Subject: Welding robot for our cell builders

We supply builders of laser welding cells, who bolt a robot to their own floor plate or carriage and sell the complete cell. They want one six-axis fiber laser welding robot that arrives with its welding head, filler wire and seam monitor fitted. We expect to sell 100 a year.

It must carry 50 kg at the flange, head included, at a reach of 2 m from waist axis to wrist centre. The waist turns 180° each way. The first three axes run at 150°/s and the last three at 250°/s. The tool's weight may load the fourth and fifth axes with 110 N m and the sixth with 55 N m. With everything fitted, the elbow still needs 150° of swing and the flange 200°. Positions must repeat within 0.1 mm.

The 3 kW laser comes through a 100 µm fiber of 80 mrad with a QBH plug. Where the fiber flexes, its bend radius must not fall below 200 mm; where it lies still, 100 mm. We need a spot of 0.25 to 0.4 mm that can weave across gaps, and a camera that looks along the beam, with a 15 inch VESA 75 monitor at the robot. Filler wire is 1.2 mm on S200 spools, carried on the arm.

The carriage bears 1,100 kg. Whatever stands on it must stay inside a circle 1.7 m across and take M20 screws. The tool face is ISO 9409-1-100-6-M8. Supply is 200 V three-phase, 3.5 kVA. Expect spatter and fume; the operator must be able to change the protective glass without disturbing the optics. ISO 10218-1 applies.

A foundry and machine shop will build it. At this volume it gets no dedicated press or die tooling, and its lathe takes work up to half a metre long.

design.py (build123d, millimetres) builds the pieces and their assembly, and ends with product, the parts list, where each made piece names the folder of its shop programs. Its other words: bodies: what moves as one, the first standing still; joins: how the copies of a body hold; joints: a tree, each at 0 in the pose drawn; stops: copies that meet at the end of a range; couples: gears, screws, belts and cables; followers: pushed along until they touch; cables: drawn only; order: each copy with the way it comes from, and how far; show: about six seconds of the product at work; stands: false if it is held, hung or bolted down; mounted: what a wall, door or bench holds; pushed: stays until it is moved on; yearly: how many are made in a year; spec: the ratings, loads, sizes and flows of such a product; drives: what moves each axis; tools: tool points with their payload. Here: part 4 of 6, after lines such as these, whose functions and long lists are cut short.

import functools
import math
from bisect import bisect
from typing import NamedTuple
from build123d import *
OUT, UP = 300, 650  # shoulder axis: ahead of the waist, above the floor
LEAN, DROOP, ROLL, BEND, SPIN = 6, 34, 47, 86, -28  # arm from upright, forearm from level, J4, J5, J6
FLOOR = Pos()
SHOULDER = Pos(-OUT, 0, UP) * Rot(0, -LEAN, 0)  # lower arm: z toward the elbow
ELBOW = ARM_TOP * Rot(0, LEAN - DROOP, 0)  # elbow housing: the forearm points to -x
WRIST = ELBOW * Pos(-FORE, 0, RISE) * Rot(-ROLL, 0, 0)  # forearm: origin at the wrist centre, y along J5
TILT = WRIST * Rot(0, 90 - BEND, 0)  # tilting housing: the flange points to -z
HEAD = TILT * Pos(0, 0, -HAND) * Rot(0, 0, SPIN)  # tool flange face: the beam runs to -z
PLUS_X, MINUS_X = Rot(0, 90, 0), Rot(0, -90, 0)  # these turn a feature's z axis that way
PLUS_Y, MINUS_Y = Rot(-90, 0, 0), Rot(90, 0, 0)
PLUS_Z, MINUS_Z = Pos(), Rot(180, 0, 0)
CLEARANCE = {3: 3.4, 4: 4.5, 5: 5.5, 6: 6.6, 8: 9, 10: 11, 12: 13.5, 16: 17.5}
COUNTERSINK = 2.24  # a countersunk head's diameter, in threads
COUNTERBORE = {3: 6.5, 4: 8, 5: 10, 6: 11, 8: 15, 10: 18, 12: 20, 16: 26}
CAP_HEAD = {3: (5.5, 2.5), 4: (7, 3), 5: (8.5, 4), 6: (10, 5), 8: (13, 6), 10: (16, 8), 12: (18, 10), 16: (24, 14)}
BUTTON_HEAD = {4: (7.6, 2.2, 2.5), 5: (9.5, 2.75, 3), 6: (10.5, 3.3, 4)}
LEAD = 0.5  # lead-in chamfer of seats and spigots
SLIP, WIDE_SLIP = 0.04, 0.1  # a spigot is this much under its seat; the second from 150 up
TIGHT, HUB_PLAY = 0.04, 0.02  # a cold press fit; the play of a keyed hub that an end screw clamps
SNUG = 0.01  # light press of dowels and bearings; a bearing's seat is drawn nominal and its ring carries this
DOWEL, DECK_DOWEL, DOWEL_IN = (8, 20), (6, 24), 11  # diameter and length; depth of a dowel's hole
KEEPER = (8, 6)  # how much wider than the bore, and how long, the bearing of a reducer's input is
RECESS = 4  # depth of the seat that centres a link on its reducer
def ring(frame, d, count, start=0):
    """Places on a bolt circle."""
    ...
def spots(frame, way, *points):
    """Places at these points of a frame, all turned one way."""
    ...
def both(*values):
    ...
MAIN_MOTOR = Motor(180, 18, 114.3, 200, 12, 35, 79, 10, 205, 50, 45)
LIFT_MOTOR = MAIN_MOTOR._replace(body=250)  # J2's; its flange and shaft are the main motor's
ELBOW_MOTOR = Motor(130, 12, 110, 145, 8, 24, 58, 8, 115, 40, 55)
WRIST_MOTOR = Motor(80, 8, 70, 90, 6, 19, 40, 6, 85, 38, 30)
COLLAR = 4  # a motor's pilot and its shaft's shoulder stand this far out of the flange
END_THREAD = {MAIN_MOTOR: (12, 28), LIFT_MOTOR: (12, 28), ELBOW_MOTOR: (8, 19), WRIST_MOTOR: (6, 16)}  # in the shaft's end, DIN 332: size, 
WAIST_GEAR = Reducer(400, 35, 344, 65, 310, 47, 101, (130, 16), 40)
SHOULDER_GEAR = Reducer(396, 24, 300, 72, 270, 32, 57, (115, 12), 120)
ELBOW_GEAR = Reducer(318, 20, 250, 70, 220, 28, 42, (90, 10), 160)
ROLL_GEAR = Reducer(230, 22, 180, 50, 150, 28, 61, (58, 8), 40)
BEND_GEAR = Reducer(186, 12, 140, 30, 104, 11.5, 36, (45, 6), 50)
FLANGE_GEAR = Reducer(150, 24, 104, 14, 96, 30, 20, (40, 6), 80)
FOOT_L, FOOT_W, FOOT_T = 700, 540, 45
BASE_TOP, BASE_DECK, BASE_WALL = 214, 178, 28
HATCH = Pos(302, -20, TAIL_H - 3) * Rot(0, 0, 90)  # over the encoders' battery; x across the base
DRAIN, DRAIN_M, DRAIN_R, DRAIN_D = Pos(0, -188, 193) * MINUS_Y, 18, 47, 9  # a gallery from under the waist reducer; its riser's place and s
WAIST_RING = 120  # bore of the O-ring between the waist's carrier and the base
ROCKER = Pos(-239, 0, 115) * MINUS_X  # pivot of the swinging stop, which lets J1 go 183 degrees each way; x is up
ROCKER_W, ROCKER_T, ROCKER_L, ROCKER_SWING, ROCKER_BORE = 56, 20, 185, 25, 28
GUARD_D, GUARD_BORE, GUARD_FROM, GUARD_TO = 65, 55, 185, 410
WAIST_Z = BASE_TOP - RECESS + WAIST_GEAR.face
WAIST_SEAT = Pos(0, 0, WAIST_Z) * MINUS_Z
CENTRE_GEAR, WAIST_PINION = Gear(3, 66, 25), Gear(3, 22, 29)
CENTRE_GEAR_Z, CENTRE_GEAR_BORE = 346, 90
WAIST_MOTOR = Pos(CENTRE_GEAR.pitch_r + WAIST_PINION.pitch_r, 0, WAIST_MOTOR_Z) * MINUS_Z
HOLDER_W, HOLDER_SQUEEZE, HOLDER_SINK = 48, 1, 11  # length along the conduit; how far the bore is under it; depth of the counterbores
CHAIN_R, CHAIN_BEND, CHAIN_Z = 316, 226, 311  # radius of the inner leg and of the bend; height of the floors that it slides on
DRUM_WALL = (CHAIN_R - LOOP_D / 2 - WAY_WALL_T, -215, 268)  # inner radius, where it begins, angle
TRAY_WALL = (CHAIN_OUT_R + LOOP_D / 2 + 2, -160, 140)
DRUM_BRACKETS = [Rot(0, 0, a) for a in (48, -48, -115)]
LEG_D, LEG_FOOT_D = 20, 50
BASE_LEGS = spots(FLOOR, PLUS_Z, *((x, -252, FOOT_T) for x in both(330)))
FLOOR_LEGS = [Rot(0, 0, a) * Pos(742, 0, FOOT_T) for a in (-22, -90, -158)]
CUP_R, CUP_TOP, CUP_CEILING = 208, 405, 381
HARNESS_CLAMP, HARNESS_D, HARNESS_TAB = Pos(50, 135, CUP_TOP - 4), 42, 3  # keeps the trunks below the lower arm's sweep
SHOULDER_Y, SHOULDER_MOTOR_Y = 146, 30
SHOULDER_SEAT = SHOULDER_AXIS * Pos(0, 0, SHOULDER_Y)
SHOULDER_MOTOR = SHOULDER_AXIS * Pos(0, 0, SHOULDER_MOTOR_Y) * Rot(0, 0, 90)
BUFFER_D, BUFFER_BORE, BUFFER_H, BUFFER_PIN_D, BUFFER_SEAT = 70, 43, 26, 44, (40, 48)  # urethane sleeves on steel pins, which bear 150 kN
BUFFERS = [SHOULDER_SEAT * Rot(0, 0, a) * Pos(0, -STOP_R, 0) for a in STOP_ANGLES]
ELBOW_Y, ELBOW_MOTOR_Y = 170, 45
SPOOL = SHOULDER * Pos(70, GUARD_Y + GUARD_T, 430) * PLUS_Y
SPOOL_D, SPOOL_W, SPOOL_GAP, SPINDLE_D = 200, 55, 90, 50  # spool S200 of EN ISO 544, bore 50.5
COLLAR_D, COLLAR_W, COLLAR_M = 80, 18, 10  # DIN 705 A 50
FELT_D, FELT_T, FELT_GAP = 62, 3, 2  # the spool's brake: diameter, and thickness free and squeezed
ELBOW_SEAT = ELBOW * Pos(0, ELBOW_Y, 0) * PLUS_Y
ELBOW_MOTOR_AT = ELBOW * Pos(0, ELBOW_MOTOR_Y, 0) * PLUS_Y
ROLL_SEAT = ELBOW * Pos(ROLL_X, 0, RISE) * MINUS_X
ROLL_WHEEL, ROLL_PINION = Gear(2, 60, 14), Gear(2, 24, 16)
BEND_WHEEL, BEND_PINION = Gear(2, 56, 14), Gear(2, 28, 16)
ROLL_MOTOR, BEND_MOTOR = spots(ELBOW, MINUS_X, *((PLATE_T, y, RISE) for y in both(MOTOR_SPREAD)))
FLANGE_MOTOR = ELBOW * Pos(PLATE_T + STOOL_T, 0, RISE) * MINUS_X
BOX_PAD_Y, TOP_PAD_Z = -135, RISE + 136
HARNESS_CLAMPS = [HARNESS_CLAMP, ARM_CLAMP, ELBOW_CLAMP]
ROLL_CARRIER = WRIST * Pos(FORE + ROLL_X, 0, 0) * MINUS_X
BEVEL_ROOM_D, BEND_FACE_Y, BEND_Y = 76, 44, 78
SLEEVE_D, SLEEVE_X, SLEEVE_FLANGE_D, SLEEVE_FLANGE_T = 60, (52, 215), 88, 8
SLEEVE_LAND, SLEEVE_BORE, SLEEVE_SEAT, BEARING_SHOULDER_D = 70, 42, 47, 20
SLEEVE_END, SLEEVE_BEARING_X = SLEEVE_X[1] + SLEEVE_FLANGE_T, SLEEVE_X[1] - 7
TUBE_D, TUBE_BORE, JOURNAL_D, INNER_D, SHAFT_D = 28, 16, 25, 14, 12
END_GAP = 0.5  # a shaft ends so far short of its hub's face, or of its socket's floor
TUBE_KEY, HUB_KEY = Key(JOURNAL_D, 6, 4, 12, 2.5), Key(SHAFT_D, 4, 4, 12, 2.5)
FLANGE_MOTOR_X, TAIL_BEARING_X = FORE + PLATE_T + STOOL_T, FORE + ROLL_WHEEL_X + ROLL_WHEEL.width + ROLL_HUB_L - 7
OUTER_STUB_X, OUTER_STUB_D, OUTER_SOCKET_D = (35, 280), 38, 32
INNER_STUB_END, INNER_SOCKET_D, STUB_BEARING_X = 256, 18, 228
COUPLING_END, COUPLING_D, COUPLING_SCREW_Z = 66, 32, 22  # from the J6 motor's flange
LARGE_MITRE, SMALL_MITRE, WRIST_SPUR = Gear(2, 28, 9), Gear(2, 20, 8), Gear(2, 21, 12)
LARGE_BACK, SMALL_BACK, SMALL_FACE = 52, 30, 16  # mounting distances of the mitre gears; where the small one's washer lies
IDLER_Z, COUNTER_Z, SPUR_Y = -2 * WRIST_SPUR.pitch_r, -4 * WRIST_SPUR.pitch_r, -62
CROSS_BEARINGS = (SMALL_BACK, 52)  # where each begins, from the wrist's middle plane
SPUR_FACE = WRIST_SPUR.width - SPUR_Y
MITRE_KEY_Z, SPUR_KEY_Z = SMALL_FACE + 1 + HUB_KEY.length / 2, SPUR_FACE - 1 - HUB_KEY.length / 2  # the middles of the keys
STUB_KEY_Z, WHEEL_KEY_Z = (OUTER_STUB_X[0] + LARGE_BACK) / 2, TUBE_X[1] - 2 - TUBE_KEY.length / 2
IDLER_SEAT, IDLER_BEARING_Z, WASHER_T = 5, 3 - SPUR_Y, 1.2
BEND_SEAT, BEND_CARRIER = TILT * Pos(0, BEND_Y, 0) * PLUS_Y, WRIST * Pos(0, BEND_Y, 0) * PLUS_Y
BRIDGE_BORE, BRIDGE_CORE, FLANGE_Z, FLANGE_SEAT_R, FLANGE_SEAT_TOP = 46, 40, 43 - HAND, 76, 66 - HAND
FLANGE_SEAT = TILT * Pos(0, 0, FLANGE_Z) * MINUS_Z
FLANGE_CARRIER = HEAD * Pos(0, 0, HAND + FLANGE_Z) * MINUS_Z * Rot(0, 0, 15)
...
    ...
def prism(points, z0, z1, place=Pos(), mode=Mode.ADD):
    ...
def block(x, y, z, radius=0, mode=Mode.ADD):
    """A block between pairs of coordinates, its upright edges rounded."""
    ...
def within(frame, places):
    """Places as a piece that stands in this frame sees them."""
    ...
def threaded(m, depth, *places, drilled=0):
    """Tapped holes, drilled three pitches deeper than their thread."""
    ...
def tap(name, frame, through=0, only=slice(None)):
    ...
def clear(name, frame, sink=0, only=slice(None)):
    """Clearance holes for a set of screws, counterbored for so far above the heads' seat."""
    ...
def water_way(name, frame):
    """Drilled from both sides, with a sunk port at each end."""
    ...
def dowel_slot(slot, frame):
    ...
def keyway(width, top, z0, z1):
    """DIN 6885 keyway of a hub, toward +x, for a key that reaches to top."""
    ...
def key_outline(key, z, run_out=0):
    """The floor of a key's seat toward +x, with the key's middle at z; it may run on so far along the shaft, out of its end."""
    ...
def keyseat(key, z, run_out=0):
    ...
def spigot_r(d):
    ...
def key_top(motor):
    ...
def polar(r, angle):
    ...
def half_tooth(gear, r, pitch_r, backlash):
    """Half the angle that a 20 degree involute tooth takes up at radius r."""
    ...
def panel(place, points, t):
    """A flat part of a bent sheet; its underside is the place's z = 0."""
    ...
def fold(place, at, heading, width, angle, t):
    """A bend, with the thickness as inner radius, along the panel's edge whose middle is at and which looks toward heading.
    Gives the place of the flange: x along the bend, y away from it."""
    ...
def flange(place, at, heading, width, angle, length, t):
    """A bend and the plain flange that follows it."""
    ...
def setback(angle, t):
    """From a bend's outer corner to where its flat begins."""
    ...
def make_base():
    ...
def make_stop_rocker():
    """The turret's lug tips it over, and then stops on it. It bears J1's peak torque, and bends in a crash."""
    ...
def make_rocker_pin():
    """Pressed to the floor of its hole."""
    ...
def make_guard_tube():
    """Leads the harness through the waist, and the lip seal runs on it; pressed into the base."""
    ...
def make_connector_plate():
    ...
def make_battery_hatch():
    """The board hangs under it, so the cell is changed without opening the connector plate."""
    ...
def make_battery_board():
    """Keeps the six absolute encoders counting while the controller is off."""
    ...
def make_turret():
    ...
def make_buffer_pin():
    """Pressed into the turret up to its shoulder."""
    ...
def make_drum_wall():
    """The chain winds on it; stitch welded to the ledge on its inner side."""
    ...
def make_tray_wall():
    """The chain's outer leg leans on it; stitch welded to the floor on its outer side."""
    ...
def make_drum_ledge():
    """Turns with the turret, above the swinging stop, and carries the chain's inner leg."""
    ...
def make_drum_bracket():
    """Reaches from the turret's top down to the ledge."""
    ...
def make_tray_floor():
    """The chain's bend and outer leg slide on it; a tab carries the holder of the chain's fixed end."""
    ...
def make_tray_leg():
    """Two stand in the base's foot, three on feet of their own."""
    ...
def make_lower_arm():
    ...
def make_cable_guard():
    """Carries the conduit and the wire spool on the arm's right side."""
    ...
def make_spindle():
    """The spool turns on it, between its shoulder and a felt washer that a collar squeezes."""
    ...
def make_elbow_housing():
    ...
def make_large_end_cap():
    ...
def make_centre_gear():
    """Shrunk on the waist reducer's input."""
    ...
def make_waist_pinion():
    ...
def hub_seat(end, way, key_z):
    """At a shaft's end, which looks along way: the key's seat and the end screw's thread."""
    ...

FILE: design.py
def make_mirror_block():
    """Two mirrors move the beam from the fiber's axis to the nozzle's; the camera looks through the second."""
    mirrors = within(HEAD, MIRRORS)
    with BuildPart() as p:
        block((FIBER_X - MIRROR_BACK, BEAM_X + MIRROR_BACK), both(MIRROR_BLOCK_W / 2), (DECK_TOP, MIRROR_TOP))
        hole(MIRROR_D, BEAM_X - FIBER_X + 2 * MIRROR_BACK, mirrors[0])
        hole(32, MIRROR_TOP - MIRROR_Z, Pos(FIBER_X, 0, MIRROR_TOP))
        hole(32, MIRROR_Z - DECK_TOP, Pos(BEAM_X, 0, DECK_TOP) * MINUS_Z)
        hole(CAMERA_THREAD, MIRROR_TOP - MIRROR_Z, Pos(BEAM_X, 0, MIRROR_TOP))  # M24 x 1.5
        clear("Mirror block bolt", HEAD, sink=MIRROR_TOP)
        tap("Collimator screw", HEAD)
        tap("Mirror screw", HEAD)
        hole(MIRROR_PIN_D, 8, *(mirror * Pos(*MIRROR_PIN) for mirror in mirrors))
        seat(*COLLIMATOR_PILOT, Pos(FIBER_X, 0, MIRROR_TOP))
        water_way("Mirror block", HEAD)
        hole(DECK_DOWEL[0], MIRROR_BLOCK_SLOT.depth, HEAD.inverse() * DECK_DOWELS[0] * Pos(0, 0, DECK_T) * MINUS_Z)
        dowel_slot(MIRROR_BLOCK_SLOT, HEAD)
    return p.part


def make_collimator():
    r, length, bore, (d, high) = COLLIMATOR_D / 2, COLLIMATOR_L, (PLUG_THREAD - FINE) / 2, COLLIMATOR_FOOT
    pilot, foot = spigot_r(COLLIMATOR_PILOT[0]), 0.2 - COLLIMATOR_PILOT[1]
    with BuildPart() as p:
        turn([(bore, foot), (pilot - LEAD, foot), (pilot, foot + LEAD), (pilot, 0), (d / 2, 0), (d / 2, high), (r, high), (r, length - 1), (r - 1, length),
              (PLUG_THREAD / 2, length), (PLUG_THREAD / 2, length - 20), (bore, length - 20)])
        seat(COLLIMATOR_LENS[0], COLLIMATOR_LENS_Z + COLLIMATOR_LENS[1] - foot, Pos(0, 0, foot) * MINUS_Z)
        clear("Collimator screw", COLLIMATOR_AT)
        water_way("Collimator", COLLIMATOR_AT)
    return p.part


def make_lens_spacer():
    """Stands on the mirror block and holds the collimating lens against its shoulder."""
    with BuildPart() as p:
        turn(oblong(SPACER_BORE / 2, COLLIMATOR_LENS[0] / 2 - 0.1, -COLLIMATOR_PILOT[1], COLLIMATOR_LENS_Z))
    return p.part


def make_head_cover():
    """Front and both sides of the head, up to its step."""
    t, z0, (knee, brow) = HEAD_SHEET, BLOCK_Z[1] - 4, HOOD_STEP
    half, depth, middle = DECK_W / 2 - t, DECK_X[1] - DECK_X[0] - t, (z0 + knee) / 2
    with BuildPart() as p:
        front = Plane((DECK_X[0] - t, 0, middle), (0, 1, 0), (1, 0, 0)).location
        panel(front, oblong(-half, half, z0 - middle, knee - middle), t)
        step = HOOD_X - DECK_X[0] - 2 * t
        corners = [(z0, 0), (knee, 0), (knee, 2), (brow, step), (brow, depth), (z0, depth)]
        for side in (-1, 1):
            leg = fold(front, (side * half, 0), 90 - 90 * side, knee - z0, 90, t)
            panel(leg, [(side * (middle - z), y) for z, y in corners], t)
        for name in ("Head cover screw", "Pull screw"):
            clear(name, HEAD)
        prism(oblong(*both(PULL_W / 2), *both(PULL_H / 2), 2), -t, 0, HEAD.inverse() * PULL, Mode.SUBTRACT)
    return p.part


def make_head_hood():
    """Top, brow, slope and upper sides of the head; a seam parts it from the cover."""
    t = HEAD_SHEET
    half, length, drop = DECK_W / 2 - t, DECK_X[1] - HOOD_X - t, HEAD_TOP - HOOD_STEP[1] - t
    with BuildPart() as p:
        top = Pos(DECK_X[1] - length / 2, 0, HEAD_TOP + t) * MINUS_Z
        panel(top, oblong(*both(length / 2), *both(half)), t)
        for side in (-1, 1):
            flange(top, (0, side * half), side * 90, length, 90, drop - HEAD_SEAM, t)
        brow = flange(top, (-length / 2, 0), 180, 2 * half - 1, 90, drop, t)
        flange(brow, (0, drop), 90, 2 * half - 1, -45, 32, t)
        boss(46, *both(5), Pos(FIBER_X, 0, HEAD_TOP), mode=Mode.SUBTRACT)
        hole(GROMMET_D, t, HEAD.inverse() * GROMMETS[2])
        clear("Hood screw", HEAD)
    return p.part


# ================================================================ boxes and covers
def pod_corner(pod, x, z):
    point = (ELBOW.inverse() * pod * Pos(x, 0, z)).position
    return point.X, point.Z


def make_box_plate():
    """The back of the elbow box; its ears close the two pods."""
    (x0, x1), z0, z1, half = BOX_X, BOX_Z[0] - BOX_BEVEL, BOX_Z[1] + BOX_BEVEL, POD_W / 2
    first, second = PODS
    points = [(x0, z0), (x1, z0), (x1, 380), pod_corner(second, half, -POD_H), pod_corner(second, half, 0), pod_corner(second, -half, 0),
              pod_corner(second, -half, -POD_H), pod_corner(first, half, -POD_H), pod_corner(first, half, 0), pod_corner(first, -half, 0),
              pod_corner(first, -half, -150), (x0, z1), (-216, 440), (-216, 345), (x0, 320)]
    with BuildPart() as p:
        prism([(*point, 2) for point in points], -BOX_PAD_Y, -BOX_PLATE_Y, MINUS_Y)
        for name in ("Box plate bolt", "Box post screw", "Cube screw", "Pod unit screw", "Terminal screw"):
            clear(name, ELBOW)
        tap("Loop holder screw", ELBOW, through=BOX_PLATE_T, only=slice(2))
        tap("Outer holder screw", ELBOW, through=BOX_PLATE_T)
        tap("Earth screw", ELBOW, through=BOX_PLATE_T, only=slice(2, 3))
        prism(oblong(66, 122, 296, 352, 15), -BOX_PAD_Y, -BOX_PLATE_Y, MINUS_Y, Mode.SUBTRACT)  # for the leads of wrist motors and pods
        prism(oblong(-90, -10, 395, 440, 15), -BOX_PAD_Y, -BOX_PLATE_Y, MINUS_Y, Mode.SUBTRACT)  # for the harness
    return p.part


def make_box_lid():
    (x0, x1), (z0, z1), t = BOX_X, BOX_Z, BOX_T
    half_x, half_z, depth = (x1 - x0) / 2 - 2 * t, (z1 - z0) / 2 - setback(45, t), BOX_PLATE_Y - BOX_Y - 0.5
    with BuildPart() as p:
        face = Pos((x0 + x1) / 2, BOX_Y, (z0 + z1) / 2) * PLUS_Y
        panel(face, oblong(*both(half_x), *both(half_z)), t)
        for side in (-1, 1):
            slant = BOX_BEVEL * math.sqrt(2) - 2 * setback(45, t)
            bevel = flange(face, (0, side * half_z), side * 90, 2 * half_x - 1, 45, slant, t)
            flange(bevel, (0, slant), 90, 2 * half_x - 1, 45, depth - BOX_BEVEL - setback(45, t), t)
            end = fold(face, (side * half_x, 0), 90 - 90 * side, 2 * half_z - 1, 90, t)
            wide = (z1 - z0) / 2 + BOX_BEVEL
            edge = [(half_z - 0.5, 0), (half_z - 0.5, 1), (wide, BOX_BEVEL - 1), (wide, depth - 2 * t)]
            panel(end, edge + [(-x, y) for x, y in edge[::-1]], t)
        clear("Box lid screw", ELBOW)
        clear("Box end screw", ELBOW)
        boss(5, 0, t, ELBOW.inverse() * LID_STUD, mode=Mode.SUBTRACT)
        for grommet in within(ELBOW, GROMMETS[:2]):  # slit to the edge, so that the lid comes off and the leads stay
            hole(GROMMET_D, t, grommet)
            prism(oblong(*both(SLIT_W / 2), 0, depth), -t, 0, grommet, Mode.SUBTRACT)
    return p.part


def make_pod():
    """Covers the wire feeder; a second one covers the gas valves. Leads and hoses come in by its open bottom, and the wire leaves by its front."""
    t = BOX_T
    half, length = POD_W / 2 - 2 * t, POD_DEPTH - 2 * t - 0.5
    with BuildPart() as p:
        top = Pos(0, 0.5 + length / 2, 0) * MINUS_Z
        panel(top, oblong(*both(half), *both(length / 2)), t)
        for side in (-1, 1):
            flange(top, (side * half, 0), 90 - 90 * side, length, 90, POD_H - 2 * t, t)
        flange(top, (0, -length / 2), -90, 2 * half - 1, 90, POD_H - 2 * t, t)
        clear("Pod screw", PODS[0], only=slice(2))
        hole(16, t, Pos(-POD_W / 2, *POD_HOLE) * MINUS_X)
    return p.part


def make_loop_bracket():
    """Stands on the elbow housing; the sleeved conduit passes through it."""
    (y0, y1), t = BRACKET_Y, BRACKET_T
    with BuildPart() as p:
        foot = Pos(BRACKET_X + 2 * t, (y0 + y1) / 2, TOP_PAD_Z)
        panel(foot, oblong(0, 42, *both((y1 - y0) / 2)), t)
        leg = fold(foot, (0, 0), 180, y1 - y0, 90, t)
        panel(leg, [((y0 - y1) / 2, 0), ((y1 - y0) / 2, 0), ((y1 - y0) / 2, BRACKET_H, 15), ((y0 - y1) / 2, BRACKET_H, 15)], t)
        hole(BUSH_D, t, ELBOW.inverse() * BUSH)
        prism(oblong(-10, 44, TOP_PAD_Z + 56, TOP_PAD_Z + 68, 5), BRACKET_X, BRACKET_X + t, Plane.YZ.location, Mode.SUBTRACT)  # for a strap
        hole(9, t, *spots(Pos(), MINUS_X, *((BRACKET_X, y, TOP_PAD_Z + 34) for y in (-30, 20))))
        clear("Bracket bolt", ELBOW)
    return p.part


def make_shoulder_cover():
    """Top, front and back of the cover over the shoulder motor."""
    (y0, y1), (z0, z1), t, half = HOOD_Y, HOOD_Z, HOOD_T, HOOD_W / 2 - 2 * HOOD_T
    short = y1 - y0 - 42
    with BuildPart() as p:
        top = Pos(-OUT, 0, z1) * MINUS_Z
        panel(top, [(-half, -y1), (half - 30, -y1), (half - 30, -y0 - short), (half, -y0 - short), (half, -y0), (-half, -y0)], t)
        drop = z1 - HOOD_KNEE - 2 * t - setback(45, t)
        front = flange(top, (-half, -(y0 + y1) / 2), 180, y1 - y0, 90, drop, t)
        flange(front, (0, drop), 90, y1 - y0, 45, (HOOD_KNEE - z0) * math.sqrt(2) - setback(45, t), t)
        flange(top, (half, -y0 - short / 2), 0, short, 90, 160, t)
        clear("Shoulder cover screw", FLOOR)
        clear("Stand screw", FLOOR)
    return p.part


def make_cover_end():
    (z0, z1), t = HOOD_Z, HOOD_T
    half, top, knee = HOOD_W / 2 - 3 * t, z1 - 3 * t, HOOD_KNEE + 8
    with BuildPart() as p:
        face = Plane((-OUT, HOOD_Y[0], 0), (-1, 0, 0), (0, 1, 0)).location  # its x runs forward
        panel(face, [(-half, z0), (half - knee + z0 + 6, z0), (half, knee - 6), (half, top), (-half, top)], t)
        flange(face, (0, top), 90, 2 * half - 2, 90, 24, t)
        flange(face, (half, (knee + top - 1) / 2), 0, top - 1 - knee, 90, 24, t)
        flange(face, (-half, (z0 + top - 1) / 2), 180, top - 1 - z0, 90, 24, t)
        clear("Rod screw", FLOOR)
        hole(6.4, t, *SCREWS["Shoulder cover screw"].places)  # for clinch nuts M5
    return p.part


def stud_rod(d, length, m):
    """Screwed down on its shoulder, by a bar through its cross hole; its other end is tapped."""
    r, stud, root = d / 2, ROD_M / 2, ROD_M / 2 - 1.3
    with BuildPart() as p:
        turn([(0, -ROD_IN), (stud - 1, -ROD_IN), (stud, 1 - ROD_IN), (stud, -3), (root, -3), (root, 0), (r, 0), (r, length), (0, length)])
        threaded(m, 14, Pos(0, 0, length))
        hole(5.5, d, Pos(0, r, length - 30) * PLUS_Y)
    return p.part


def make_cover_rod():
    """Stands in the turret and carries the shoulder cover."""
    return stud_rod(ROD_D, SHOULDER_MOTOR_Y - HOOD_Y[0] - HOOD_T, SCREWS["Rod screw"].m)


def make_monitor_stand():
    t, half, (x, y, z) = STAND_T, STAND_W / 2, MONITOR.position
    with BuildPart() as p:
        foot = Pos(x + 2 * t, y, HOOD_Z[1])
        panel(foot, [(0, -half), (74, -half, 8), (74, half, 8), (0, half)], t)
        height = z + 52 - HOOD_Z[1] - 2 * t
        panel(fold(foot, (0, 0), 180, STAND_W, 90, t), [(-half, 0), (half, 0), (half, height, 8), (-half, height, 8)], t)
        clear("Stand screw", FLOOR)
        clear("Monitor screw", FLOOR)
    return p.part


def make_stand_plate():
    """Under the shoulder cover's top; it takes the stand's screws and leads a knock on the monitor into the cover's sides."""
    with BuildPart() as p:
        under = Pos(-OUT, MONITOR.position.Y, HOOD_Z[1] - HOOD_T - STAND_T)
        panel(under, oblong(*both(HOOD_W / 2 - 3 * HOOD_T), *both(STAND_W / 2), 8), STAND_T)
        tap("Stand screw", FLOOR, through=STAND_T)
    return p.part


# ================================================================ bought parts
def hexagon(across, z0, z1, mode=Mode.ADD):
    prism([polar(across / math.sqrt(3), k * math.pi / 3) for k in range(6)], z0, z1, mode=mode)

@functools.cache
def make_screw(kind, m, length):
    with BuildPart() as p:
        boss(m, -length, 0)
        if kind == "ISO4762":
            d, key = CAP_HEAD[m]
            turn([(0, 0), (d / 2, 0), (d / 2, 0.9 * m), (0.45 * d, m), (0, m)])
            hexagon(key, 0.45 * m, m, Mode.SUBTRACT)
        elif kind == "ISO7380":
            d, height, key = BUTTON_HEAD[m]
            turn([(0, 0), (d / 2, 0), (d / 2, 0.15 * height), (0.4 * d, 0.65 * height), (0.23 * d, height), (0, height)])
            hexagon(key, 0.4 * height, height, Mode.SUBTRACT)
        elif kind == "ISO10642":
            turn([(0, 0), (COUNTERSINK * m / 2, 0), (0, -COUNTERSINK * m / 2)])
            hexagon(BUTTON_HEAD[m][2], -0.4 * m, 0, Mode.SUBTRACT)
        else:
            hexagon(m / 2, -0.4 * length, 0, Mode.SUBTRACT)
    return p.part


def make_guide_pivot():
    """A shoulder screw; its head bears at z = 0."""
    with BuildPart() as p:
        boss(PIVOT_M, -PIVOT_L - PIVOT_THREAD, 0)
        boss(PIVOT_D - HUB_PLAY, -PIVOT_L, 0)
        boss(13, 0, 5.5)
        hexagon(4, 2, 5.5, Mode.SUBTRACT)
    return p.part


def make_leg_foot():
    """The leg's shoulder stands on z = 0."""
    with BuildPart() as p:
        turn([(0, -FOOT_T), (LEG_FOOT_D / 2, -FOOT_T), (LEG_FOOT_D / 2, 8 - FOOT_T), (LEG_D / 2, 18 - FOOT_T), (LEG_D / 2, 0), (0, 0)])
        hole(ROD_M, ROD_IN + 2, Pos())
    return p.part


def make_grease_plug():
    with BuildPart() as p:
        boss(PLUG_M, -PLUG_L, 0)
        boss(PLUG_M + 4, 0, 3)
        hexagon(5, -2, 3, Mode.SUBTRACT)
    return p.part


def make_drain_plug():
    """DIN 906; without its taper."""
    with BuildPart() as p:
        boss(DRAIN_M, -10, 0)
        hexagon(8, -5, 0, Mode.SUBTRACT)
    return p.part


def make_grommet(d, sheet):
    """Buttoned into its sheet."""
    r = d / 2
    with BuildPart() as p:
        turn([(r - 2, -sheet - 2), (r, -sheet - 2), (r + 0.8, -sheet), (r, -sheet), (r, 0), (r + 3, 0), (r + 3, 2.5, 1), (r - 2, 2.5)])
    return p.part


def make_cover_pull():
    """A tray with a rim; two barbs snap behind the sheet, and a screw secures one end."""
    x, y, t = PULL_W / 2 - 0.1, PULL_H / 2 - 0.1, HEAD_SHEET
    with BuildPart() as p:
        block((-x - 3, PULL_SCREW_X + 6), both(y + 3), (0, PULL_RIM), 3)
        block(both(x), both(y), (-10, 0), 2)
        prism([(-y, -t - 4), (y, -t - 4), (y + 0.6, -t), (-y - 0.6, -t)], *both(8), Plane.YZ.location)
        block(both(x - 1.5), both(y - 1.5), (-8.5, PULL_RIM), 2, Mode.SUBTRACT)
        clear("Pull screw", PULL)
    return p.part


@functools.cache
def make_ring(bore, d, width):
    """A washer, dowel, stator or clamp."""
    with BuildPart() as p:
        turn(oblong(bore / 2, d / 2, 0, width))
    return p.part


@functools.cache
def make_key(key):
    with BuildPart() as p:
        extrude(key_outline(key._replace(width=key.width - 0.02, length=key.length - 0.1), 0), key.height)
    return p.part


def make_nut(m):
    flats, height = {4: (7, 3.2), 5: (8, 4.7)}[m]
    with BuildPart() as p:
        hexagon(flats, 0, height)
        hole(m, height, MINUS_Z)
    return p.part


def make_harness_clamp():
    """A lined pipe clip, DIN 3016; the trunks pass along y."""
    r = HARNESS_D / 2
    with BuildPart() as p:
        turn(oblong(r, r + 2, *both(10)), Pos(-r - 14, 0, r + 7) * PLUS_Y)
        boss(20, 0, HARNESS_TAB)
        prism([(-7, 0), (-7, HARNESS_TAB), (-12.5, r + 7), (-13.5, r + 7), (-9, 0)], *both(4), MINUS_Y)
        hole(CLEARANCE[8], HARNESS_TAB, MINUS_Z)
    return p.part


def make_ceramic_ring():
    """With a coaxial socket toward +x, which leads to the nozzle's thread."""
    bore, stud, thread = CERAMIC_BORE / 2, CERAMIC_THREAD / 2, NOZZLE_THREAD / 2
    with BuildPart() as p:
        turn([(bore, -10), (stud, -10), (stud, 0), (29, 0), (29, 10), (26, CERAMIC_L), (thread, CERAMIC_L), (thread, 2), (bore, 2)])
        boss(7, 25, 38, Pos(0, 0, 6) * PLUS_X)
    return p.part


def make_clinch_nut():
    with BuildPart() as p:
        turn([(2.5, -0.9), (3.2, -0.9), (3.2, 0), (4.35, 0), (4.35, 2), (2.5, 2)])
    return p.part


def make_earth_lug():
    """With its barrel toward +x."""
    with BuildPart() as p:
        turn(oblong(2.65, 5, 0, LUG_T))
        block((4, 9), both(2), (1, 2))
        boss(5, 8, 18, Pos(0, 0, 4.6) * PLUS_X)
        block((8, 9), both(2), (1, 4))
    return p.part


def make_cover_glass():
    r = GLASS_D / 2 - 0.05
    with BuildPart() as p:
        turn([(0, 0), (r, 0), (r, GLASS_T - LEAD), (r - LEAD, GLASS_T), (0, GLASS_T)])
    return p.part


@functools.cache
def make_bearing(bore, d, width, inner):
    race, rim = (bore + 0.32 * (d - bore)) / 2, (d - 0.3 * (d - bore)) / 2
    with BuildPart() as p:
        turn(oblong((bore - SNUG) / 2, race, 0, width) if inner else
             [(race + 0.05, 0.3), (rim, 0.3), (rim, 0), ((d + SNUG) / 2, 0), ((d + SNUG) / 2, width), (rim, width), (rim, width - 0.3), (race + 0.05, width - 0.3)])
    return p.part


def make_lip_seal(bore, d, width):
    """Its rubber jacket is 0.2 over its seat."""
    r = bore / 2
    with BuildPart() as p:
        turn([(r + 1, 0), (d / 2 + 0.1, 0), (d / 2 + 0.1, width), (d / 2 - 1.5, width), (d / 2 - 1.5, 1.5), (r + 2.5, 1.5), (r + 2.5, width - 1), (r + 1, width - 1), (r, width - 2)])
    return p.part


def make_o_ring(bore, cord):
    with BuildPart() as p:
        Torus((bore + cord) / 2, cord / 2)
    return p.part


def make_collar():
    """DIN 705 set collar, with its tapped hole toward +x."""
    with BuildPart() as p:
        turn(oblong(SPINDLE_D / 2 + 0.02, COLLAR_D / 2, 0, COLLAR_W))
        boss(COLLAR_M, 0, COLLAR_D, Pos(0, 0, COLLAR_W / 2) * PLUS_X, mode=Mode.SUBTRACT)
    return p.part


def motor_section(motor, inset):
    half, cut = motor.side / 2 - inset, 0.2 * motor.side + 4
    corner = [(half, half - cut), (half - cut, half - cut, 0.5 * cut), (half - cut, half)]
    turned = [[(x * c - y * s, x * s + y * c, *r) for x, y, *r in corner] for c, s in ((1, 0), (0, 1), (-1, 0), (0, -1))]
    return [point for points in turned for point in points]


@functools.cache
def make_motor(motor):
    """Housing and stator, with the power socket toward +x."""
    half, pilot = motor.side / 2, (motor.pilot - SLIP) / 2
    with BuildPart() as p:
        block(both(half), both(half), (-motor.flange, 0), 0.07 * motor.side)
        prism(motor_section(motor, 1), -motor.body, -motor.flange)
        turn([(0, 0), (pilot, 0), (pilot, COLLAR - LEAD), (pilot - LEAD, COLLAR), (0, COLLAR)])
        boss(0.26 * motor.side, 0, 0.72 * motor.side, Pos(0, 0, 0.16 * motor.side - motor.body) * PLUS_X)
        hole(motor.shaft + 6.2, motor.body + COLLAR, Pos(0, 0, COLLAR))
        boss(half + 1, 14 - motor.body, -motor.flange - 9, mode=Mode.SUBTRACT)
        hole(CLEARANCE[motor.m], motor.flange, *ring(Pos(), motor.circle, 4, 45))
    return p.part


@functools.cache
def make_rotor(motor):
    """Shaft with its key, magnets, brake disc and encoder hub."""
    brake = -motor.body - motor.brake / 2
    with BuildPart() as p:
        boss(motor.shaft - 0.01, COLLAR, motor.reach)
        boss(motor.shaft + 6, -motor.body - motor.brake - 10, COLLAR)
        boss(motor.side / 2, 15 - motor.body, -motor.flange - 10)
        boss(0.62 * motor.side, brake - 3, brake + 3)
        block((0, key_top(motor)), both(motor.key / 2 - 0.01), (COLLAR + 6, motor.reach - 4))
        hole(*END_THREAD[motor], Pos(0, 0, motor.reach))
    return p.part


@functools.cache
def make_brake(motor):
    z0, z1 = -motor.body - motor.brake, -motor.body
    with BuildPart() as p:
        prism(motor_section(motor, 2), z0, z1)
        hole(motor.shaft + 7, motor.brake, Pos(0, 0, z1))
        boss(0.62 * motor.side + 2, (z0 + z1) / 2 - 3.3, (z0 + z1) / 2 + 3.3, mode=Mode.SUBTRACT)
    return p.part


@functools.cache
def make_encoder(motor):
    """In its cap, with the signal socket toward +x."""
    z1, r = -motor.body - motor.brake, 0.18 * motor.side + 20
    with BuildPart() as p:
        turn([(0, z1), (r, z1), (r, z1 - motor.encoder, 6), (0, z1 - motor.encoder)])
        boss(18, 0, r + 16, Pos(0, 0, z1 - motor.encoder / 2) * PLUS_X)
        hole(motor.shaft + 7, 11, Pos(0, 0, z1))
    return p.part


def o_ring_bore(gear):
    return gear.spigot + 4


def make_reducer_case(gear, bolts, frame):
    """The ring, with an O-ring in its flange; its pins and main bearings are not drawn."""
    r, spigot, bore, groove = gear.d / 2, spigot_r(gear.spigot), gear.carrier / 2 + 0.1, o_ring_bore(gear) / 2
    with BuildPart() as p:
        turn([(bore, -gear.depth), (spigot - 1, -gear.depth), (spigot, 1 - gear.depth), (spigot, 0), (groove, 0), (groove, 1.6), (groove + 2.6, 1.6), (groove + 2.6, 0),
              (r, 0), (r, gear.flange - 1), (r - 1, gear.flange), (bore, gear.flange)])
        clear(bolts, frame, sink=gear.flange)
        if gear is BEND_GEAR:  # a bridge carries the outer end of its input
            block(both(bore + 2.5), both(9), (gear.flange, gear.flange + 5))
    return p.part


def make_reducer_carrier(gear, bolts, frame):
    """The output, with a dowel in its face; its discs and crankshafts are not drawn."""
    r, (x, d) = spigot_r(gear.carrier), gear.dowel
    back = BEND_FACE_Y - BEND_Y if gear is BEND_GEAR else -gear.depth
    with BuildPart() as p:
        turn([(0, back), (r, back), (r, gear.face - LEAD), (r - LEAD, gear.face), (0, gear.face)])
        if gear is BEND_GEAR:  # bolted through, by its back
            boss(BEVEL_ROOM_D - SLIP, back - 3, back)
            boss(d - 0.02, back - 6, back, Pos(-x, 0, 0))
        else:
            boss(d - 0.02, gear.face, gear.face + 8, Pos(x, 0, 0))
        boss(gear.centre, back - 3, gear.face - (0 if gear in (WAIST_GEAR, ROLL_GEAR, BEND_GEAR) else 8), mode=Mode.SUBTRACT)
        boss(gear.centre + KEEPER[0], 0, KEEPER[1], mode=Mode.SUBTRACT)
        if gear is WAIST_GEAR:  # an O-ring seals its face, inside the bolts
            turn(oblong(WAIST_RING / 2, WAIST_RING / 2 + 2.6, gear.face - 1.6, gear.face), mode=Mode.SUBTRACT)
        clear(bolts, frame, sink=20) if gear in (ROLL_GEAR, BEND_GEAR) else tap(bolts, frame)
    return p.part


def keeper(gear, z=0):
    """The bearing that keeps a reducer's input in its carrier."""
    turn(oblong(gear.centre / 2 - 1, (gear.centre + KEEPER[0]) / 2 - 0.1, z + 0.1, z + KEEPER[1] - 0.1))


def make_hollow_input(gear, bore, wheel_bore, z0, z1):
    """The input sleeve of a hollow reducer, with the seat for its wheel from z0 to z1."""
    r, spigot = gear.centre / 2 - 0.1, wheel_bore / 2
    with BuildPart() as p:
        turn([(bore / 2, z0), (spigot - LEAD, z0), (spigot, z0 + LEAD), (spigot, z1), (r, z1), (r, gear.face - 6), (bore / 2, gear.face - 6)])
        keeper(gear)
    return p.part


def make_keyed_input(gear, motor, gap):
    """The input gear that takes a motor's shaft; the motor's flange is gap behind the reducer's seat."""
    with BuildPart() as p:
        boss(gear.centre - 0.2, COLLAR + 4 - gap, gear.face - 8.2)
        boss(motor.shaft, -gap, motor.reach + 2 - gap, mode=Mode.SUBTRACT)
        keyway(motor.key, key_top(motor), -gap, motor.reach - gap)
        keeper(gear)
    return p.part


def make_stub_input(gear, key, z0, back, seat_z):
    """The input shaft, sold as a blank and finished for a keyed mitre gear. Its end z0, its shoulder and the reducer's seat are measured from the gear's apex."""
    r = (key.d - (HUB_PLAY if gear is FLANGE_GEAR else 0)) / 2
    with BuildPart() as p:
        turn([(0, z0), (r - LEAD, z0), (r, z0 + LEAD), (r, back), (0, back)])
        boss(gear.centre - 0.2, back, seat_z + gear.face + (0.3 if gear is BEND_GEAR else -8.2))
        keeper(gear, seat_z)
        hub_seat(z0, -1, MITRE_KEY_Z) if gear is FLANGE_GEAR else keyseat(key, STUB_KEY_Z)
    return p.part


@functools.cache
def make_mitre(gear, back, hub):
    """A stock mitre gear with its bore finished to order; its apex is the origin and a gap lies on +x; straight teeth."""
    m, cone, lean = gear.module, gear.pitch_r * math.sqrt(2), math.sqrt(0.5)
    toe = 1 - gear.width / cone

    def point(height, across, scale):
        return Vector((cone + height) * lean, across, (cone - height) * lean) * scale

    radii = [cone + m * h for h in (-1.25, -0.7, -0.2, 0.3, 0.75, 1.15)]
    flank = [polar(r, math.pi * m / (2 * cone) - half_tooth(gear, r, cone, 0.12)) for r in radii]
    gap = [(x - cone, y) for x, y in flank] + [(x - cone, -y) for x, y in flank[::-1]]
    cutter = Solid.make_loft([Wire.make_polygon([point(*corner, scale) for corner in gap]) for scale in (1.05, toe - 0.05)], ruled=True)
    rim = [(v.X, v.Z) for v in (point(-2 * m, 0, toe), point(m, 0, toe), point(m, 0, 1), point(-2 * m, 0, 1))]
    with BuildPart() as p:
        turn([(0, rim[0][1]), *rim, (hub / 2, rim[3][1]), (hub / 2, back), (0, back)])
        add([Rot(0, 0, 360 * k / gear.teeth) * cutter for k in range(gear.teeth)], mode=Mode.SUBTRACT)
        if gear is LARGE_MITRE:  # its thrust holds it on its shoulder
            seat(JOURNAL_D - TIGHT, back - OUTER_STUB_X[0], Pos(0, 0, back))
            hole(21, back - SMALL_BACK, Pos(0, 0, back))  # bearing 6801
            hole(BEARING_SHOULDER_D, back, Pos(0, 0, back))
            keyway(TUBE_KEY.width, TUBE_KEY.top, OUTER_STUB_X[0], back)
        else:
            boss(17, SMALL_FACE, back)
            turn(oblong(7.3, hub, back - 0.5, back), mode=Mode.SUBTRACT)
            seat(SHAFT_D, back, Pos(0, 0, back))
            keyway(HUB_KEY.width, HUB_KEY.top, 0, back)
    return p.part


def make_unit(x, y, z, frame, *tapped, only=slice(None), radius=3):
    """A bought box with the tapped holes that these screws go into."""
    with BuildPart() as p:
        block(x, y, z, radius)
        for name in tapped:
            tap(name, frame, only=only)
    return p.part


def make_post(m, across, length):
    """A hexagon spacer, tapped at both ends."""
    with BuildPart() as p:
        hexagon(across, 0, length)
        hole(m, 3 * m, Pos(0, 0, length), MINUS_Z)
    return p.part


def make_buffer():
    """Stretched over its pin."""
    with BuildPart() as p:
        turn([(BUFFER_BORE / 2, 0), (BUFFER_D / 2, 0), (BUFFER_D / 2, BUFFER_H, 3), (BUFFER_BORE / 2, BUFFER_H)])
    return p.part


def make_socket():
    """Bulkhead housing and insert of a size 16 B industrial connector, with its two locking levers shut."""
    cheek, side = [(24, 8, 4), (40, 8, 4), (66, 34, 4), (66, 44, 4), (24, 44, 4)], SOCKET_LEVER_W / 2
    with BuildPart() as p:
        for end in (PLUS_Z, Rot(0, 0, 180)):
            boss(8, *both(side), end * Pos(0, 32, 16) * PLUS_X)
            for x in (-side, side - 3):
                prism(cheek, x, x + 3, end * Plane.YZ.location)
            prism(oblong(*both(side), 61, 66), 36, 42, end)
        block(both(21.7), both(56.5), (0, 4), 4)
        block(both(21.5), both(46.5), (4, 29), 4)
        block(both(17), both(40), (SOCKET_BACK - PLATE_SHEET, 0), 3)
        block(both(17), both(42), (14, 29), 2, Mode.SUBTRACT)
        hole(CLEARANCE[4], 4, *(Pos(x, y, 4) for x, y in SOCKET_HOLES))
    return p.part


def make_bulkhead(bore):
    """A panel fitting, M20 x 1.5."""
    with BuildPart() as p:
        hexagon(26, 0, 8)
        boss(20, BULKHEAD_BACK - PLATE_SHEET, 16)
        hole(bore, 34, Pos(0, 0, 16))
    return p.part


def make_lock_nut():
    with BuildPart() as p:
        hexagon(26, -5, 0)
        hole(20, 5, Pos())
    return p.part


def make_fitting():
    """Push-in fitting, M8, for a 6 mm hose."""
    with BuildPart() as p:
        boss(8, -7, 0)
        hexagon(13, 0, 8)
        boss(12, 8, FITTING_L)
        hole(4, FITTING_L + 7, Pos(0, 0, FITTING_L))
    return p.part


def make_spool():
    r, core = SPOOL_D / 2, SPINDLE_D / 2 + 0.25
    with BuildPart() as p:
        turn([(core, 0), (r, 0), (r, 5), (r - 8, 5), (r - 8, SPOOL_W - 5), (r, SPOOL_W - 5), (r, SPOOL_W), (core, SPOOL_W)])
    return p.part


def make_monitor():
    with BuildPart() as p:
        block(both(MONITOR_H / 2), both(MONITOR_W / 2), (-MONITOR_T, 0), 4)
        prism(oblong(-SCREEN[1] / 2 - 8, SCREEN[1] / 2 - 8, *both(SCREEN[0] / 2)), -MONITOR_T, 4 - MONITOR_T, mode=Mode.SUBTRACT)
        tap("Monitor screw", MONITOR)
    return p.part


def make_screen():
    with BuildPart() as p:
        prism(oblong(-SCREEN[1] / 2 - 8, SCREEN[1] / 2 - 8, *both(SCREEN[0] / 2)), 2 - MONITOR_T, 4 - MONITOR_T)
    return p.part


@functools.cache
def make_holder_half(holder):
    """Its split is z = 0."""
    screws = [Pos(0, y, holder.middle) for y in both(holder.pitch / 2)]
    with BuildPart() as p:
        block(both(HOLDER_W / 2), both(holder.pitch / 2 + 10), (0, holder.middle), 6)
        boss(holder.d - HOLDER_SQUEEZE, *both(HOLDER_W / 2), PLUS_X, mode=Mode.SUBTRACT)
        hole(CLEARANCE[6], holder.middle, *screws)
        hole(COUNTERBORE[6], HOLDER_SINK, *screws)
    return p.part


def make_mirror():
    """A 45 degree mirror in a flanged cell; a dowel clocks the cell, and two fine screws tilt the mirror in it against a spring."""
    with BuildPart() as p:
        boss(MIRROR_D - SLIP, -MIRROR_BACK - MIRROR_D, 0)
        split(bisect_by=Plane((0, 0, -MIRROR_BACK), z_dir=(-1, 0, 1)), keep=Keep.TOP)
        block(both(23), both(33), (0, 4), 6)
        clear("Mirror screw", MIRRORS[0], only=slice(2))
        boss(MIRROR_PIN_D - HUB_PLAY, -6, 0, Pos(*MIRROR_PIN))
        boss(7, 4, 8, *(Pos(*at) for at in TILT_SCREWS))
        hole(3, 3, *(Pos(*at, 8) for at in TILT_SCREWS))
    return p.part


def make_camera():
    with BuildPart() as p:
        boss(CAMERA_THREAD, -10, 0)
        boss(30, 0, 60)
        block(both(14.5), both(14.5), (60, 110), 2)
    return p.part


def make_fiber_plug():
    """QBH receiver with the fiber's water-cooled plug."""
    with BuildPart() as p:
        turn([(0, -PLUG_IN), (PLUG_THREAD / 2, -PLUG_IN), (PLUG_THREAD / 2, 0), (22, 0), (22, 70), (18, 76), (18, FIBER_PLUG_L - 10), (8, FIBER_PLUG_L), (0, FIBER_PLUG_L)])
        boss(9, 0, PLUG_NIPPLE_R, *(Pos(0, 0, z) * PLUS_Y for z in PLUG_NIPPLES))
    return p.part


def make_weave_motor():
    """With its keyed socket toward +x."""
    with BuildPart() as p:
        boss(WEAVE_D - SLIP, 0, WEAVE_H)
        boss(WEAVE_SLOT - 2, 0, BLOCK_L / 2, Pos(0, 0, WEAVE_LEAD_Z - BLOCK_Z[1] + WEAVE_H) * PLUS_X)
        hole(48, WEAVE_H, MINUS_Z)
    return p.part


def make_weave_rotor():
    """The hollow shaft with its glass wedge."""
    with BuildPart() as p:
        turn(oblong(18, 23.9, 2, WEAVE_H - 2))
        boss(37, 22, 28)
    return p.part


def make_lens(d, height):
    with BuildPart() as p:
        turn([(0, 0.3 * height), (d / 2 - 4, 0.42 * height), (d / 2 - 4, 0), (d / 2 - 0.02, 0), (d / 2 - 0.02, height), (d / 2 - 4, height),
              (d / 2 - 4, 0.58 * height), (0, 0.7 * height)])
    return p.part


def make_lamp():
    with BuildPart() as p:
        block((-120, -50), (ADAPTER_W / 2, ADAPTER_W / 2 + 34), (-168, -120), 3)
        clear("Lamp screw", HEAD)
    return p.part


# ================================================================ where the copies stand
def meshed(place, gear):
    """Turned by half a pitch, so that a gap meets its mate's tooth."""
    return place * Rot(0, 0, 180 / gear.teeth)


def mitre_pair(frame, gear, a, b, rolled=0):
    """Two mitre gears in mesh, with their axes along a and b."""
    return [frame * Plane((0, 0, 0), b, a).location * Rot(0, 0, rolled), meshed(frame * Plane((0, 0, 0), a, b).location, gear) * Rot(0, 0, -rolled)]


FOREARM_AXIS, LEFT, COUNTER = WRIST * PLUS_X, TILT * MINUS_Y, TILT * Pos(0, 0, COUNTER_Z)
IDLER_AXIS, COUNTER_AXIS = TILT * Pos(0, 0, IDLER_Z) * MINUS_Y, COUNTER * MINUS_Y
SPUR_AT = Pos(0, 0, -SPUR_Y) * Rot(0, 0, -90)
WAIST_ROTOR, ROLL_ROTOR, BEND_ROTOR = meshed(WAIST_MOTOR, WAIST_PINION), meshed(ROLL_MOTOR, ROLL_PINION), meshed(BEND_MOTOR, BEND_PINION)
WRIST_MOTORS = [ROLL_MOTOR, BEND_MOTOR, FLANGE_MOTOR]
LARGE_MITRES = mitre_pair(WRIST, LARGE_MITRE, (1, 0, 0), (0, 1, 0), ROLL - 90)  # so rolled, its key is in line with the bend wheel's
IN_LINE = 180 - BEND + 180 / SMALL_MITRE.teeth  # so rolled, the two keys of the cross shaft are in line
SMALL_MITRES = mitre_pair(WRIST, SMALL_MITRE, (1, 0, 0), (0, -1, 0), IN_LINE) + mitre_pair(COUNTER, SMALL_MITRE, (0, -1, 0), (0, 0, -1))
SPURS = [LEFT * SPUR_AT, COUNTER_AXIS * SPUR_AT]
COUPLING_AT = SMALL_MITRES[0] * Pos(0, 0, FLANGE_MOTOR_X) * MINUS_Z
COUPLING_SCREW = COUPLING_AT * Pos(WRIST_MOTOR.shaft / 2 + 8, 0, COUPLING_SCREW_Z) * PLUS_X
TUBE_KEYS = [at * Pos(0, 0, STUB_KEY_Z) for at in LARGE_MITRES] + [LARGE_MITRES[0] * Pos(0, 0, WHEEL_KEY_Z)]
HUB_KEYS = [at * Pos(0, 0, MITRE_KEY_Z) for at in SMALL_MITRES] + [at * Pos(0, 0, SPUR_KEY_Z) for at in SMALL_MITRES[1:3]]
HUB_FACES = [at * Pos(0, 0, SMALL_FACE) * MINUS_Z for at in SMALL_MITRES] + [at * Pos(0, 0, SPUR_FACE) for at in SMALL_MITRES[1:3]]
SCREWS["Hub screw"] = button(4, 10, END_GAP + WASHER_T, [face * Pos(0, 0, -END_GAP) for face in HUB_FACES])
FLANGE_DROP = COUNTER_Z - FLANGE_Z
TUBE_BEARING, SLEEVE_BEARING, SHAFT_BEARING, STUB_BEARING, TAIL_BEARING = (
    FOREARM_AXIS * Pos(0, 0, x) for x in (SLEEVE_X[0], SLEEVE_BEARING_X, SMALL_BACK, STUB_BEARING_X, TAIL_BEARING_X))
SPUR_BEARINGS = [axis * Pos(0, 0, z) for axis in (LEFT, COUNTER_AXIS) for z in CROSS_BEARINGS] + [IDLER_AXIS * Pos(0, 0, IDLER_BEARING_Z)]
FELT_TOP = SPOOL_GAP + SPOOL_W + FELT_GAP
SPOOL_COLLAR = SPOOL * Pos(0, 0, FELT_TOP + COLLAR_W) * MINUS_Z
COLLAR_SCREW = SPOOL_COLLAR * Pos(SPINDLE_D / 2 + 16, 0, COLLAR_W / 2) * PLUS_X
ROCKER_AT = ROCKER * Rot(0, 0, -ROCKER_SWING)
DOWELS = WRIST_DOWELS + DISC_DOWELS + NECK_DOWELS + BLOCK_DOWELS
PULL_NUT = SCREWS["Pull screw"].places[0] * MINUS_Z
LID_LUG = LID_STUD * Pos(0, 0, BOX_T) * Rot(0, 0, 180)
CERAMIC_AT = HOLDER * Pos(0, 0, HOLDER_L) * Rot(0, 0, -135)
CLINCH_NUTS = [place * Pos(0, 0, -HOOD_T) * MINUS_Z for place in SCREWS["Shoulder cover screw"].places]
GLASS_AT = DRAWER_AT * Pos(0, 0, GLASS_Z)
GAS_SEALS = [HOLDER * Pos(0, 0, z) for z in (HOLDER_L - GAS_RING_H + GAS_SEAL_DEPTH / 2, HOLDER_L - GAS_SEAL_DEPTH / 2)]
REDUCERS = {  # catalogue name, sizes, the case's seat, the carrier's, and the grams of case, carrier and input
    "Waist": ("hollow cycloidal reducer 40:1, 3100 N m", WAIST_GEAR, WAIST_SEAT, WAIST_SEAT, (22000, 52000, 3700)),
    "Shoulder": ("cycloidal reducer 120:1, 4900 N m", SHOULDER_GEAR, SHOULDER_SEAT, SHOULDER_CARRIER, (19000, 42000, 1800)),
    "Elbow": ("cycloidal reducer 160:1, 1600 N m", ELBOW_GEAR, ELBOW_SEAT, ELBOW_CARRIER, (12000, 26000, 1200)),
    "Roll": ("hollow cycloidal reducer 40:1, 490 N m", ROLL_GEAR, ROLL_SEAT, ROLL_CARRIER, (6800, 8200, 2000)),
    "Bend": ("cycloidal reducer 50:1, 250 N m", BEND_GEAR, BEND_SEAT, BEND_CARRIER, (3200, 2800, 330)),
    "Flange": ("cycloidal reducer 80:1, 165 N m, with crossed-roller bearing", FLANGE_GEAR, FLANGE_SEAT, FLANGE_CARRIER, (1900, 2300, 110)),
}
WEAVE = HEAD * Pos(BEAM_X, 0, BLOCK_Z[1] - WEAVE_H)
PLUG_AT = COLLIMATOR_AT * Pos(0, 0, COLLIMATOR_L)
VALVE_BOX = ((-136, -52), (-60, -14), (-159, ADAPTER_Z[1] - ADAPTER_WALL))

SENSOR_BOX = ((DECK_X[0] + 2, FIBER_X), (-15, 56), (-90, BLOCK_Z[1]))
WIRE_HEAD_BOX = ((TONGUE_X, -297), both(26), (BLOCK_Z[0], -136))
CUBE = ((0, 12), (-20, 0), both(6))
POD_BOX = (both(34), (0, POD_DEPTH - BOX_T), (-78, -8))


def screws(name):
    s = SCREWS[name]
    return [place * Pos(0, 0, s.grip) * make_screw(s.kind, s.m, s.length) for place in s.places]


def several(shape, places):
    return [place * shape for place in places]


def halves(holder, places):
    """Of each split clamp, the half on the plate and then the cap."""
    return several(make_holder_half(holder), [place * Pos(0, 0, holder.middle) * side for place in places for side in (MINUS_Z, PLUS_Z)])


def case_of(name):
    _, gear, place, _, _ = REDUCERS[name]
    return place * make_reducer_case(gear, f"{name} case bolt", place)


def carrier_of(name):
    _, gear, _, place, _ = REDUCERS[name]
    return place * make_reducer_carrier(gear, f"{name} carrier bolt", place)


def o_ring_of(name):
    _, gear, place, _, _ = REDUCERS[name]
    return place * Pos(0, 0, 0.8) * make_o_ring(o_ring_bore(gear), 2)


if __name__ == "__main__":
    assembly = Compound(children=[
        FLOOR * make_base(),  # Base-1
        Pos(0, 0, GUARD_FROM) * make_guard_tube(),  # Guard tube-1
        PLATE * make_connector_plate(),  # Connector plate-1
        *several(make_socket(), [PLATE * Pos(x, y, PLATE_SHEET) for x, y in SOCKETS[:2]]),  # Main socket
        *several(make_socket(), [PLATE * Pos(x, y, PLATE_SHEET) for x, y in SOCKETS[2:]]),  # Socket
        PLATE * Pos(*AIR_INLET, PLATE_SHEET) * make_bulkhead(15),  # Air inlet-1
        PLATE * Pos(*USER_SOCKET, PLATE_SHEET) * make_bulkhead(14),  # User socket-1
        *several(make_lock_nut(), [PLATE * Pos(*at) for at in (AIR_INLET, USER_SOCKET)]),  # Lock nut
        HATCH * make_battery_hatch(),  # Battery hatch-1
        *several(make_post(3, 5.5, BOARD_GAP), [HATCH * Pos(x, y, -BOARD_GAP) for x, y in BOARD_HOLES]),  # Board post
        BOARD_AT * make_battery_board(),  # Battery board-1
        *several(make_earth_lug(), EARTHS + [LID_LUG]),  # Earth lug
        DRAIN * make_drain_plug(),  # Drain plug-1
        ROCKER_AT * make_stop_rocker(),  # Stop rocker-1
        ROCKER * make_rocker_pin(),  # Rocker pin-1
        # waist
        FLOOR * make_turret(),  # Turret-1
        case_of("Waist"),  # Waist case-1
        carrier_of("Waist"),  # Waist carrier-1
        WAIST_SEAT * make_hollow_input(WAIST_GEAR, 70, CENTRE_GEAR_BORE, WAIST_Z - CENTRE_GEAR_Z - CENTRE_GEAR.width, WAIST_Z - CENTRE_GEAR_Z),  # Waist input-1
        o_ring_of("Waist"),  # Waist O-ring-1
        Pos(0, 0, BASE_TOP - RECESS + 0.8) * make_o_ring(WAIST_RING, 2),  # Carrier O-ring-1
        *several(make_drum_bracket(), DRUM_BRACKETS),  # Drum bracket
        FLOOR * make_drum_ledge(),  # Drum ledge-1
        Pos(0, 0, CHAIN_Z) * Rot(0, 0, DRUM_WALL[1]) * make_drum_wall(),  # Drum wall-1
        FLOOR * make_tray_floor(),  # Tray floor-1
        Pos(0, 0, CHAIN_Z) * Rot(0, 0, TRAY_WALL[1]) * make_tray_wall(),  # Tray wall-1
        *several(make_tray_leg(), BASE_LEGS + FLOOR_LEGS),  # Tray leg
        *several(make_leg_foot(), FLOOR_LEGS),  # Leg foot
        *several(make_harness_clamp(), HARNESS_CLAMPS),  # Harness clamp
        Pos(0, 0, CUP_CEILING + 14) * MINUS_Z * make_lip_seal(GUARD_D, 85, 10),  # Waist seal-1
        Pos(0, 0, CENTRE_GEAR_Z) * make_centre_gear(),  # Centre gear-1
        WAIST_ROTOR * make_waist_pinion(),  # Waist pinion-1
        WAIST_MOTOR * Pos(0, 0, PINION_ENDS["waist"]) * make_large_end_cap(),  # Large end cap-1
        WAIST_MOTOR * make_motor(MAIN_MOTOR),  # Main motor-1
        WAIST_ROTOR * make_rotor(MAIN_MOTOR),  # Main rotor-1
        WAIST_MOTOR * make_brake(MAIN_MOTOR),  # Main brake-1
        WAIST_MOTOR * make_encoder(MAIN_MOTOR),  # Main encoder-1
        # shoulder
        SHOULDER_MOTOR * make_motor(LIFT_MOTOR),  # Shoulder motor-1
        SHOULDER_MOTOR * make_rotor(LIFT_MOTOR),  # Shoulder rotor-1
        SHOULDER_MOTOR * make_brake(LIFT_MOTOR),  # Shoulder brake-1
        SHOULDER_MOTOR * make_encoder(LIFT_MOTOR),  # Shoulder encoder-1
        case_of("Shoulder"),  # Shoulder case-1
        carrier_of("Shoulder"),  # Shoulder carrier-1
        SHOULDER_SEAT * Rot(0, 0, 90) * make_keyed_input(SHOULDER_GEAR, MAIN_MOTOR, SHOULDER_Y - SHOULDER_MOTOR_Y),  # Shoulder input-1
        o_ring_of("Shoulder"),  # Shoulder O-ring-1
        *several(make_buffer_pin(), BUFFERS),  # Buffer pin
        *several(make_buffer(), BUFFERS),  # Buffer
        *several(make_cover_rod(), RODS),  # Cover rod
        FLOOR * make_cover_end(),  # Cover end-1
        *several(make_clinch_nut(), CLINCH_NUTS),  # Clinch nut
        FLOOR * make_shoulder_cover(),  # Shoulder cover-1
        FLOOR * make_stand_plate(),  # Stand plate-1
        FLOOR * make_monitor_stand(),  # Monitor stand-1
        MONITOR * make_monitor(),  # Monitor-1
        MONITOR * make_screen(),  # Screen-1
        # lower arm
        SHOULDER * make_lower_arm(),  # Lower arm-1
        SHOULDER * make_cable_guard(),  # Cable guard-1
        SPOOL * make_spindle(),  # Spindle-1
        SPOOL * Pos(0, 0, SPOOL_GAP) * make_spool(),  # Wire spool-1
        SPOOL * Pos(0, 0, FELT_TOP - FELT_T) * make_ring(SPINDLE_D + 0.5, FELT_D, FELT_T),  # Felt washer-1
        SPOOL_COLLAR * make_collar(),  # Spool collar-1
        # elbow
        ELBOW * make_elbow_housing(),  # Elbow housing-1
        case_of("Elbow"),  # Elbow case-1
        carrier_of("Elbow"),  # Elbow carrier-1
        ELBOW_SEAT * make_keyed_input(ELBOW_GEAR, ELBOW_MOTOR, ELBOW_Y - ELBOW_MOTOR_Y),  # Elbow input-1
        o_ring_of("Elbow"),  # Elbow O-ring-1
        ELBOW_MOTOR_AT * make_motor(ELBOW_MOTOR),  # Elbow motor-1
        ELBOW_MOTOR_AT * make_rotor(ELBOW_MOTOR),  # Elbow rotor-1
        ELBOW_MOTOR_AT * make_brake(ELBOW_MOTOR),  # Elbow brake-1
        ELBOW_MOTOR_AT * make_encoder(ELBOW_MOTOR),  # Elbow encoder-1
        case_of("Roll"),  # Roll case-1
        carrier_of("Roll"),  # Roll carrier-1
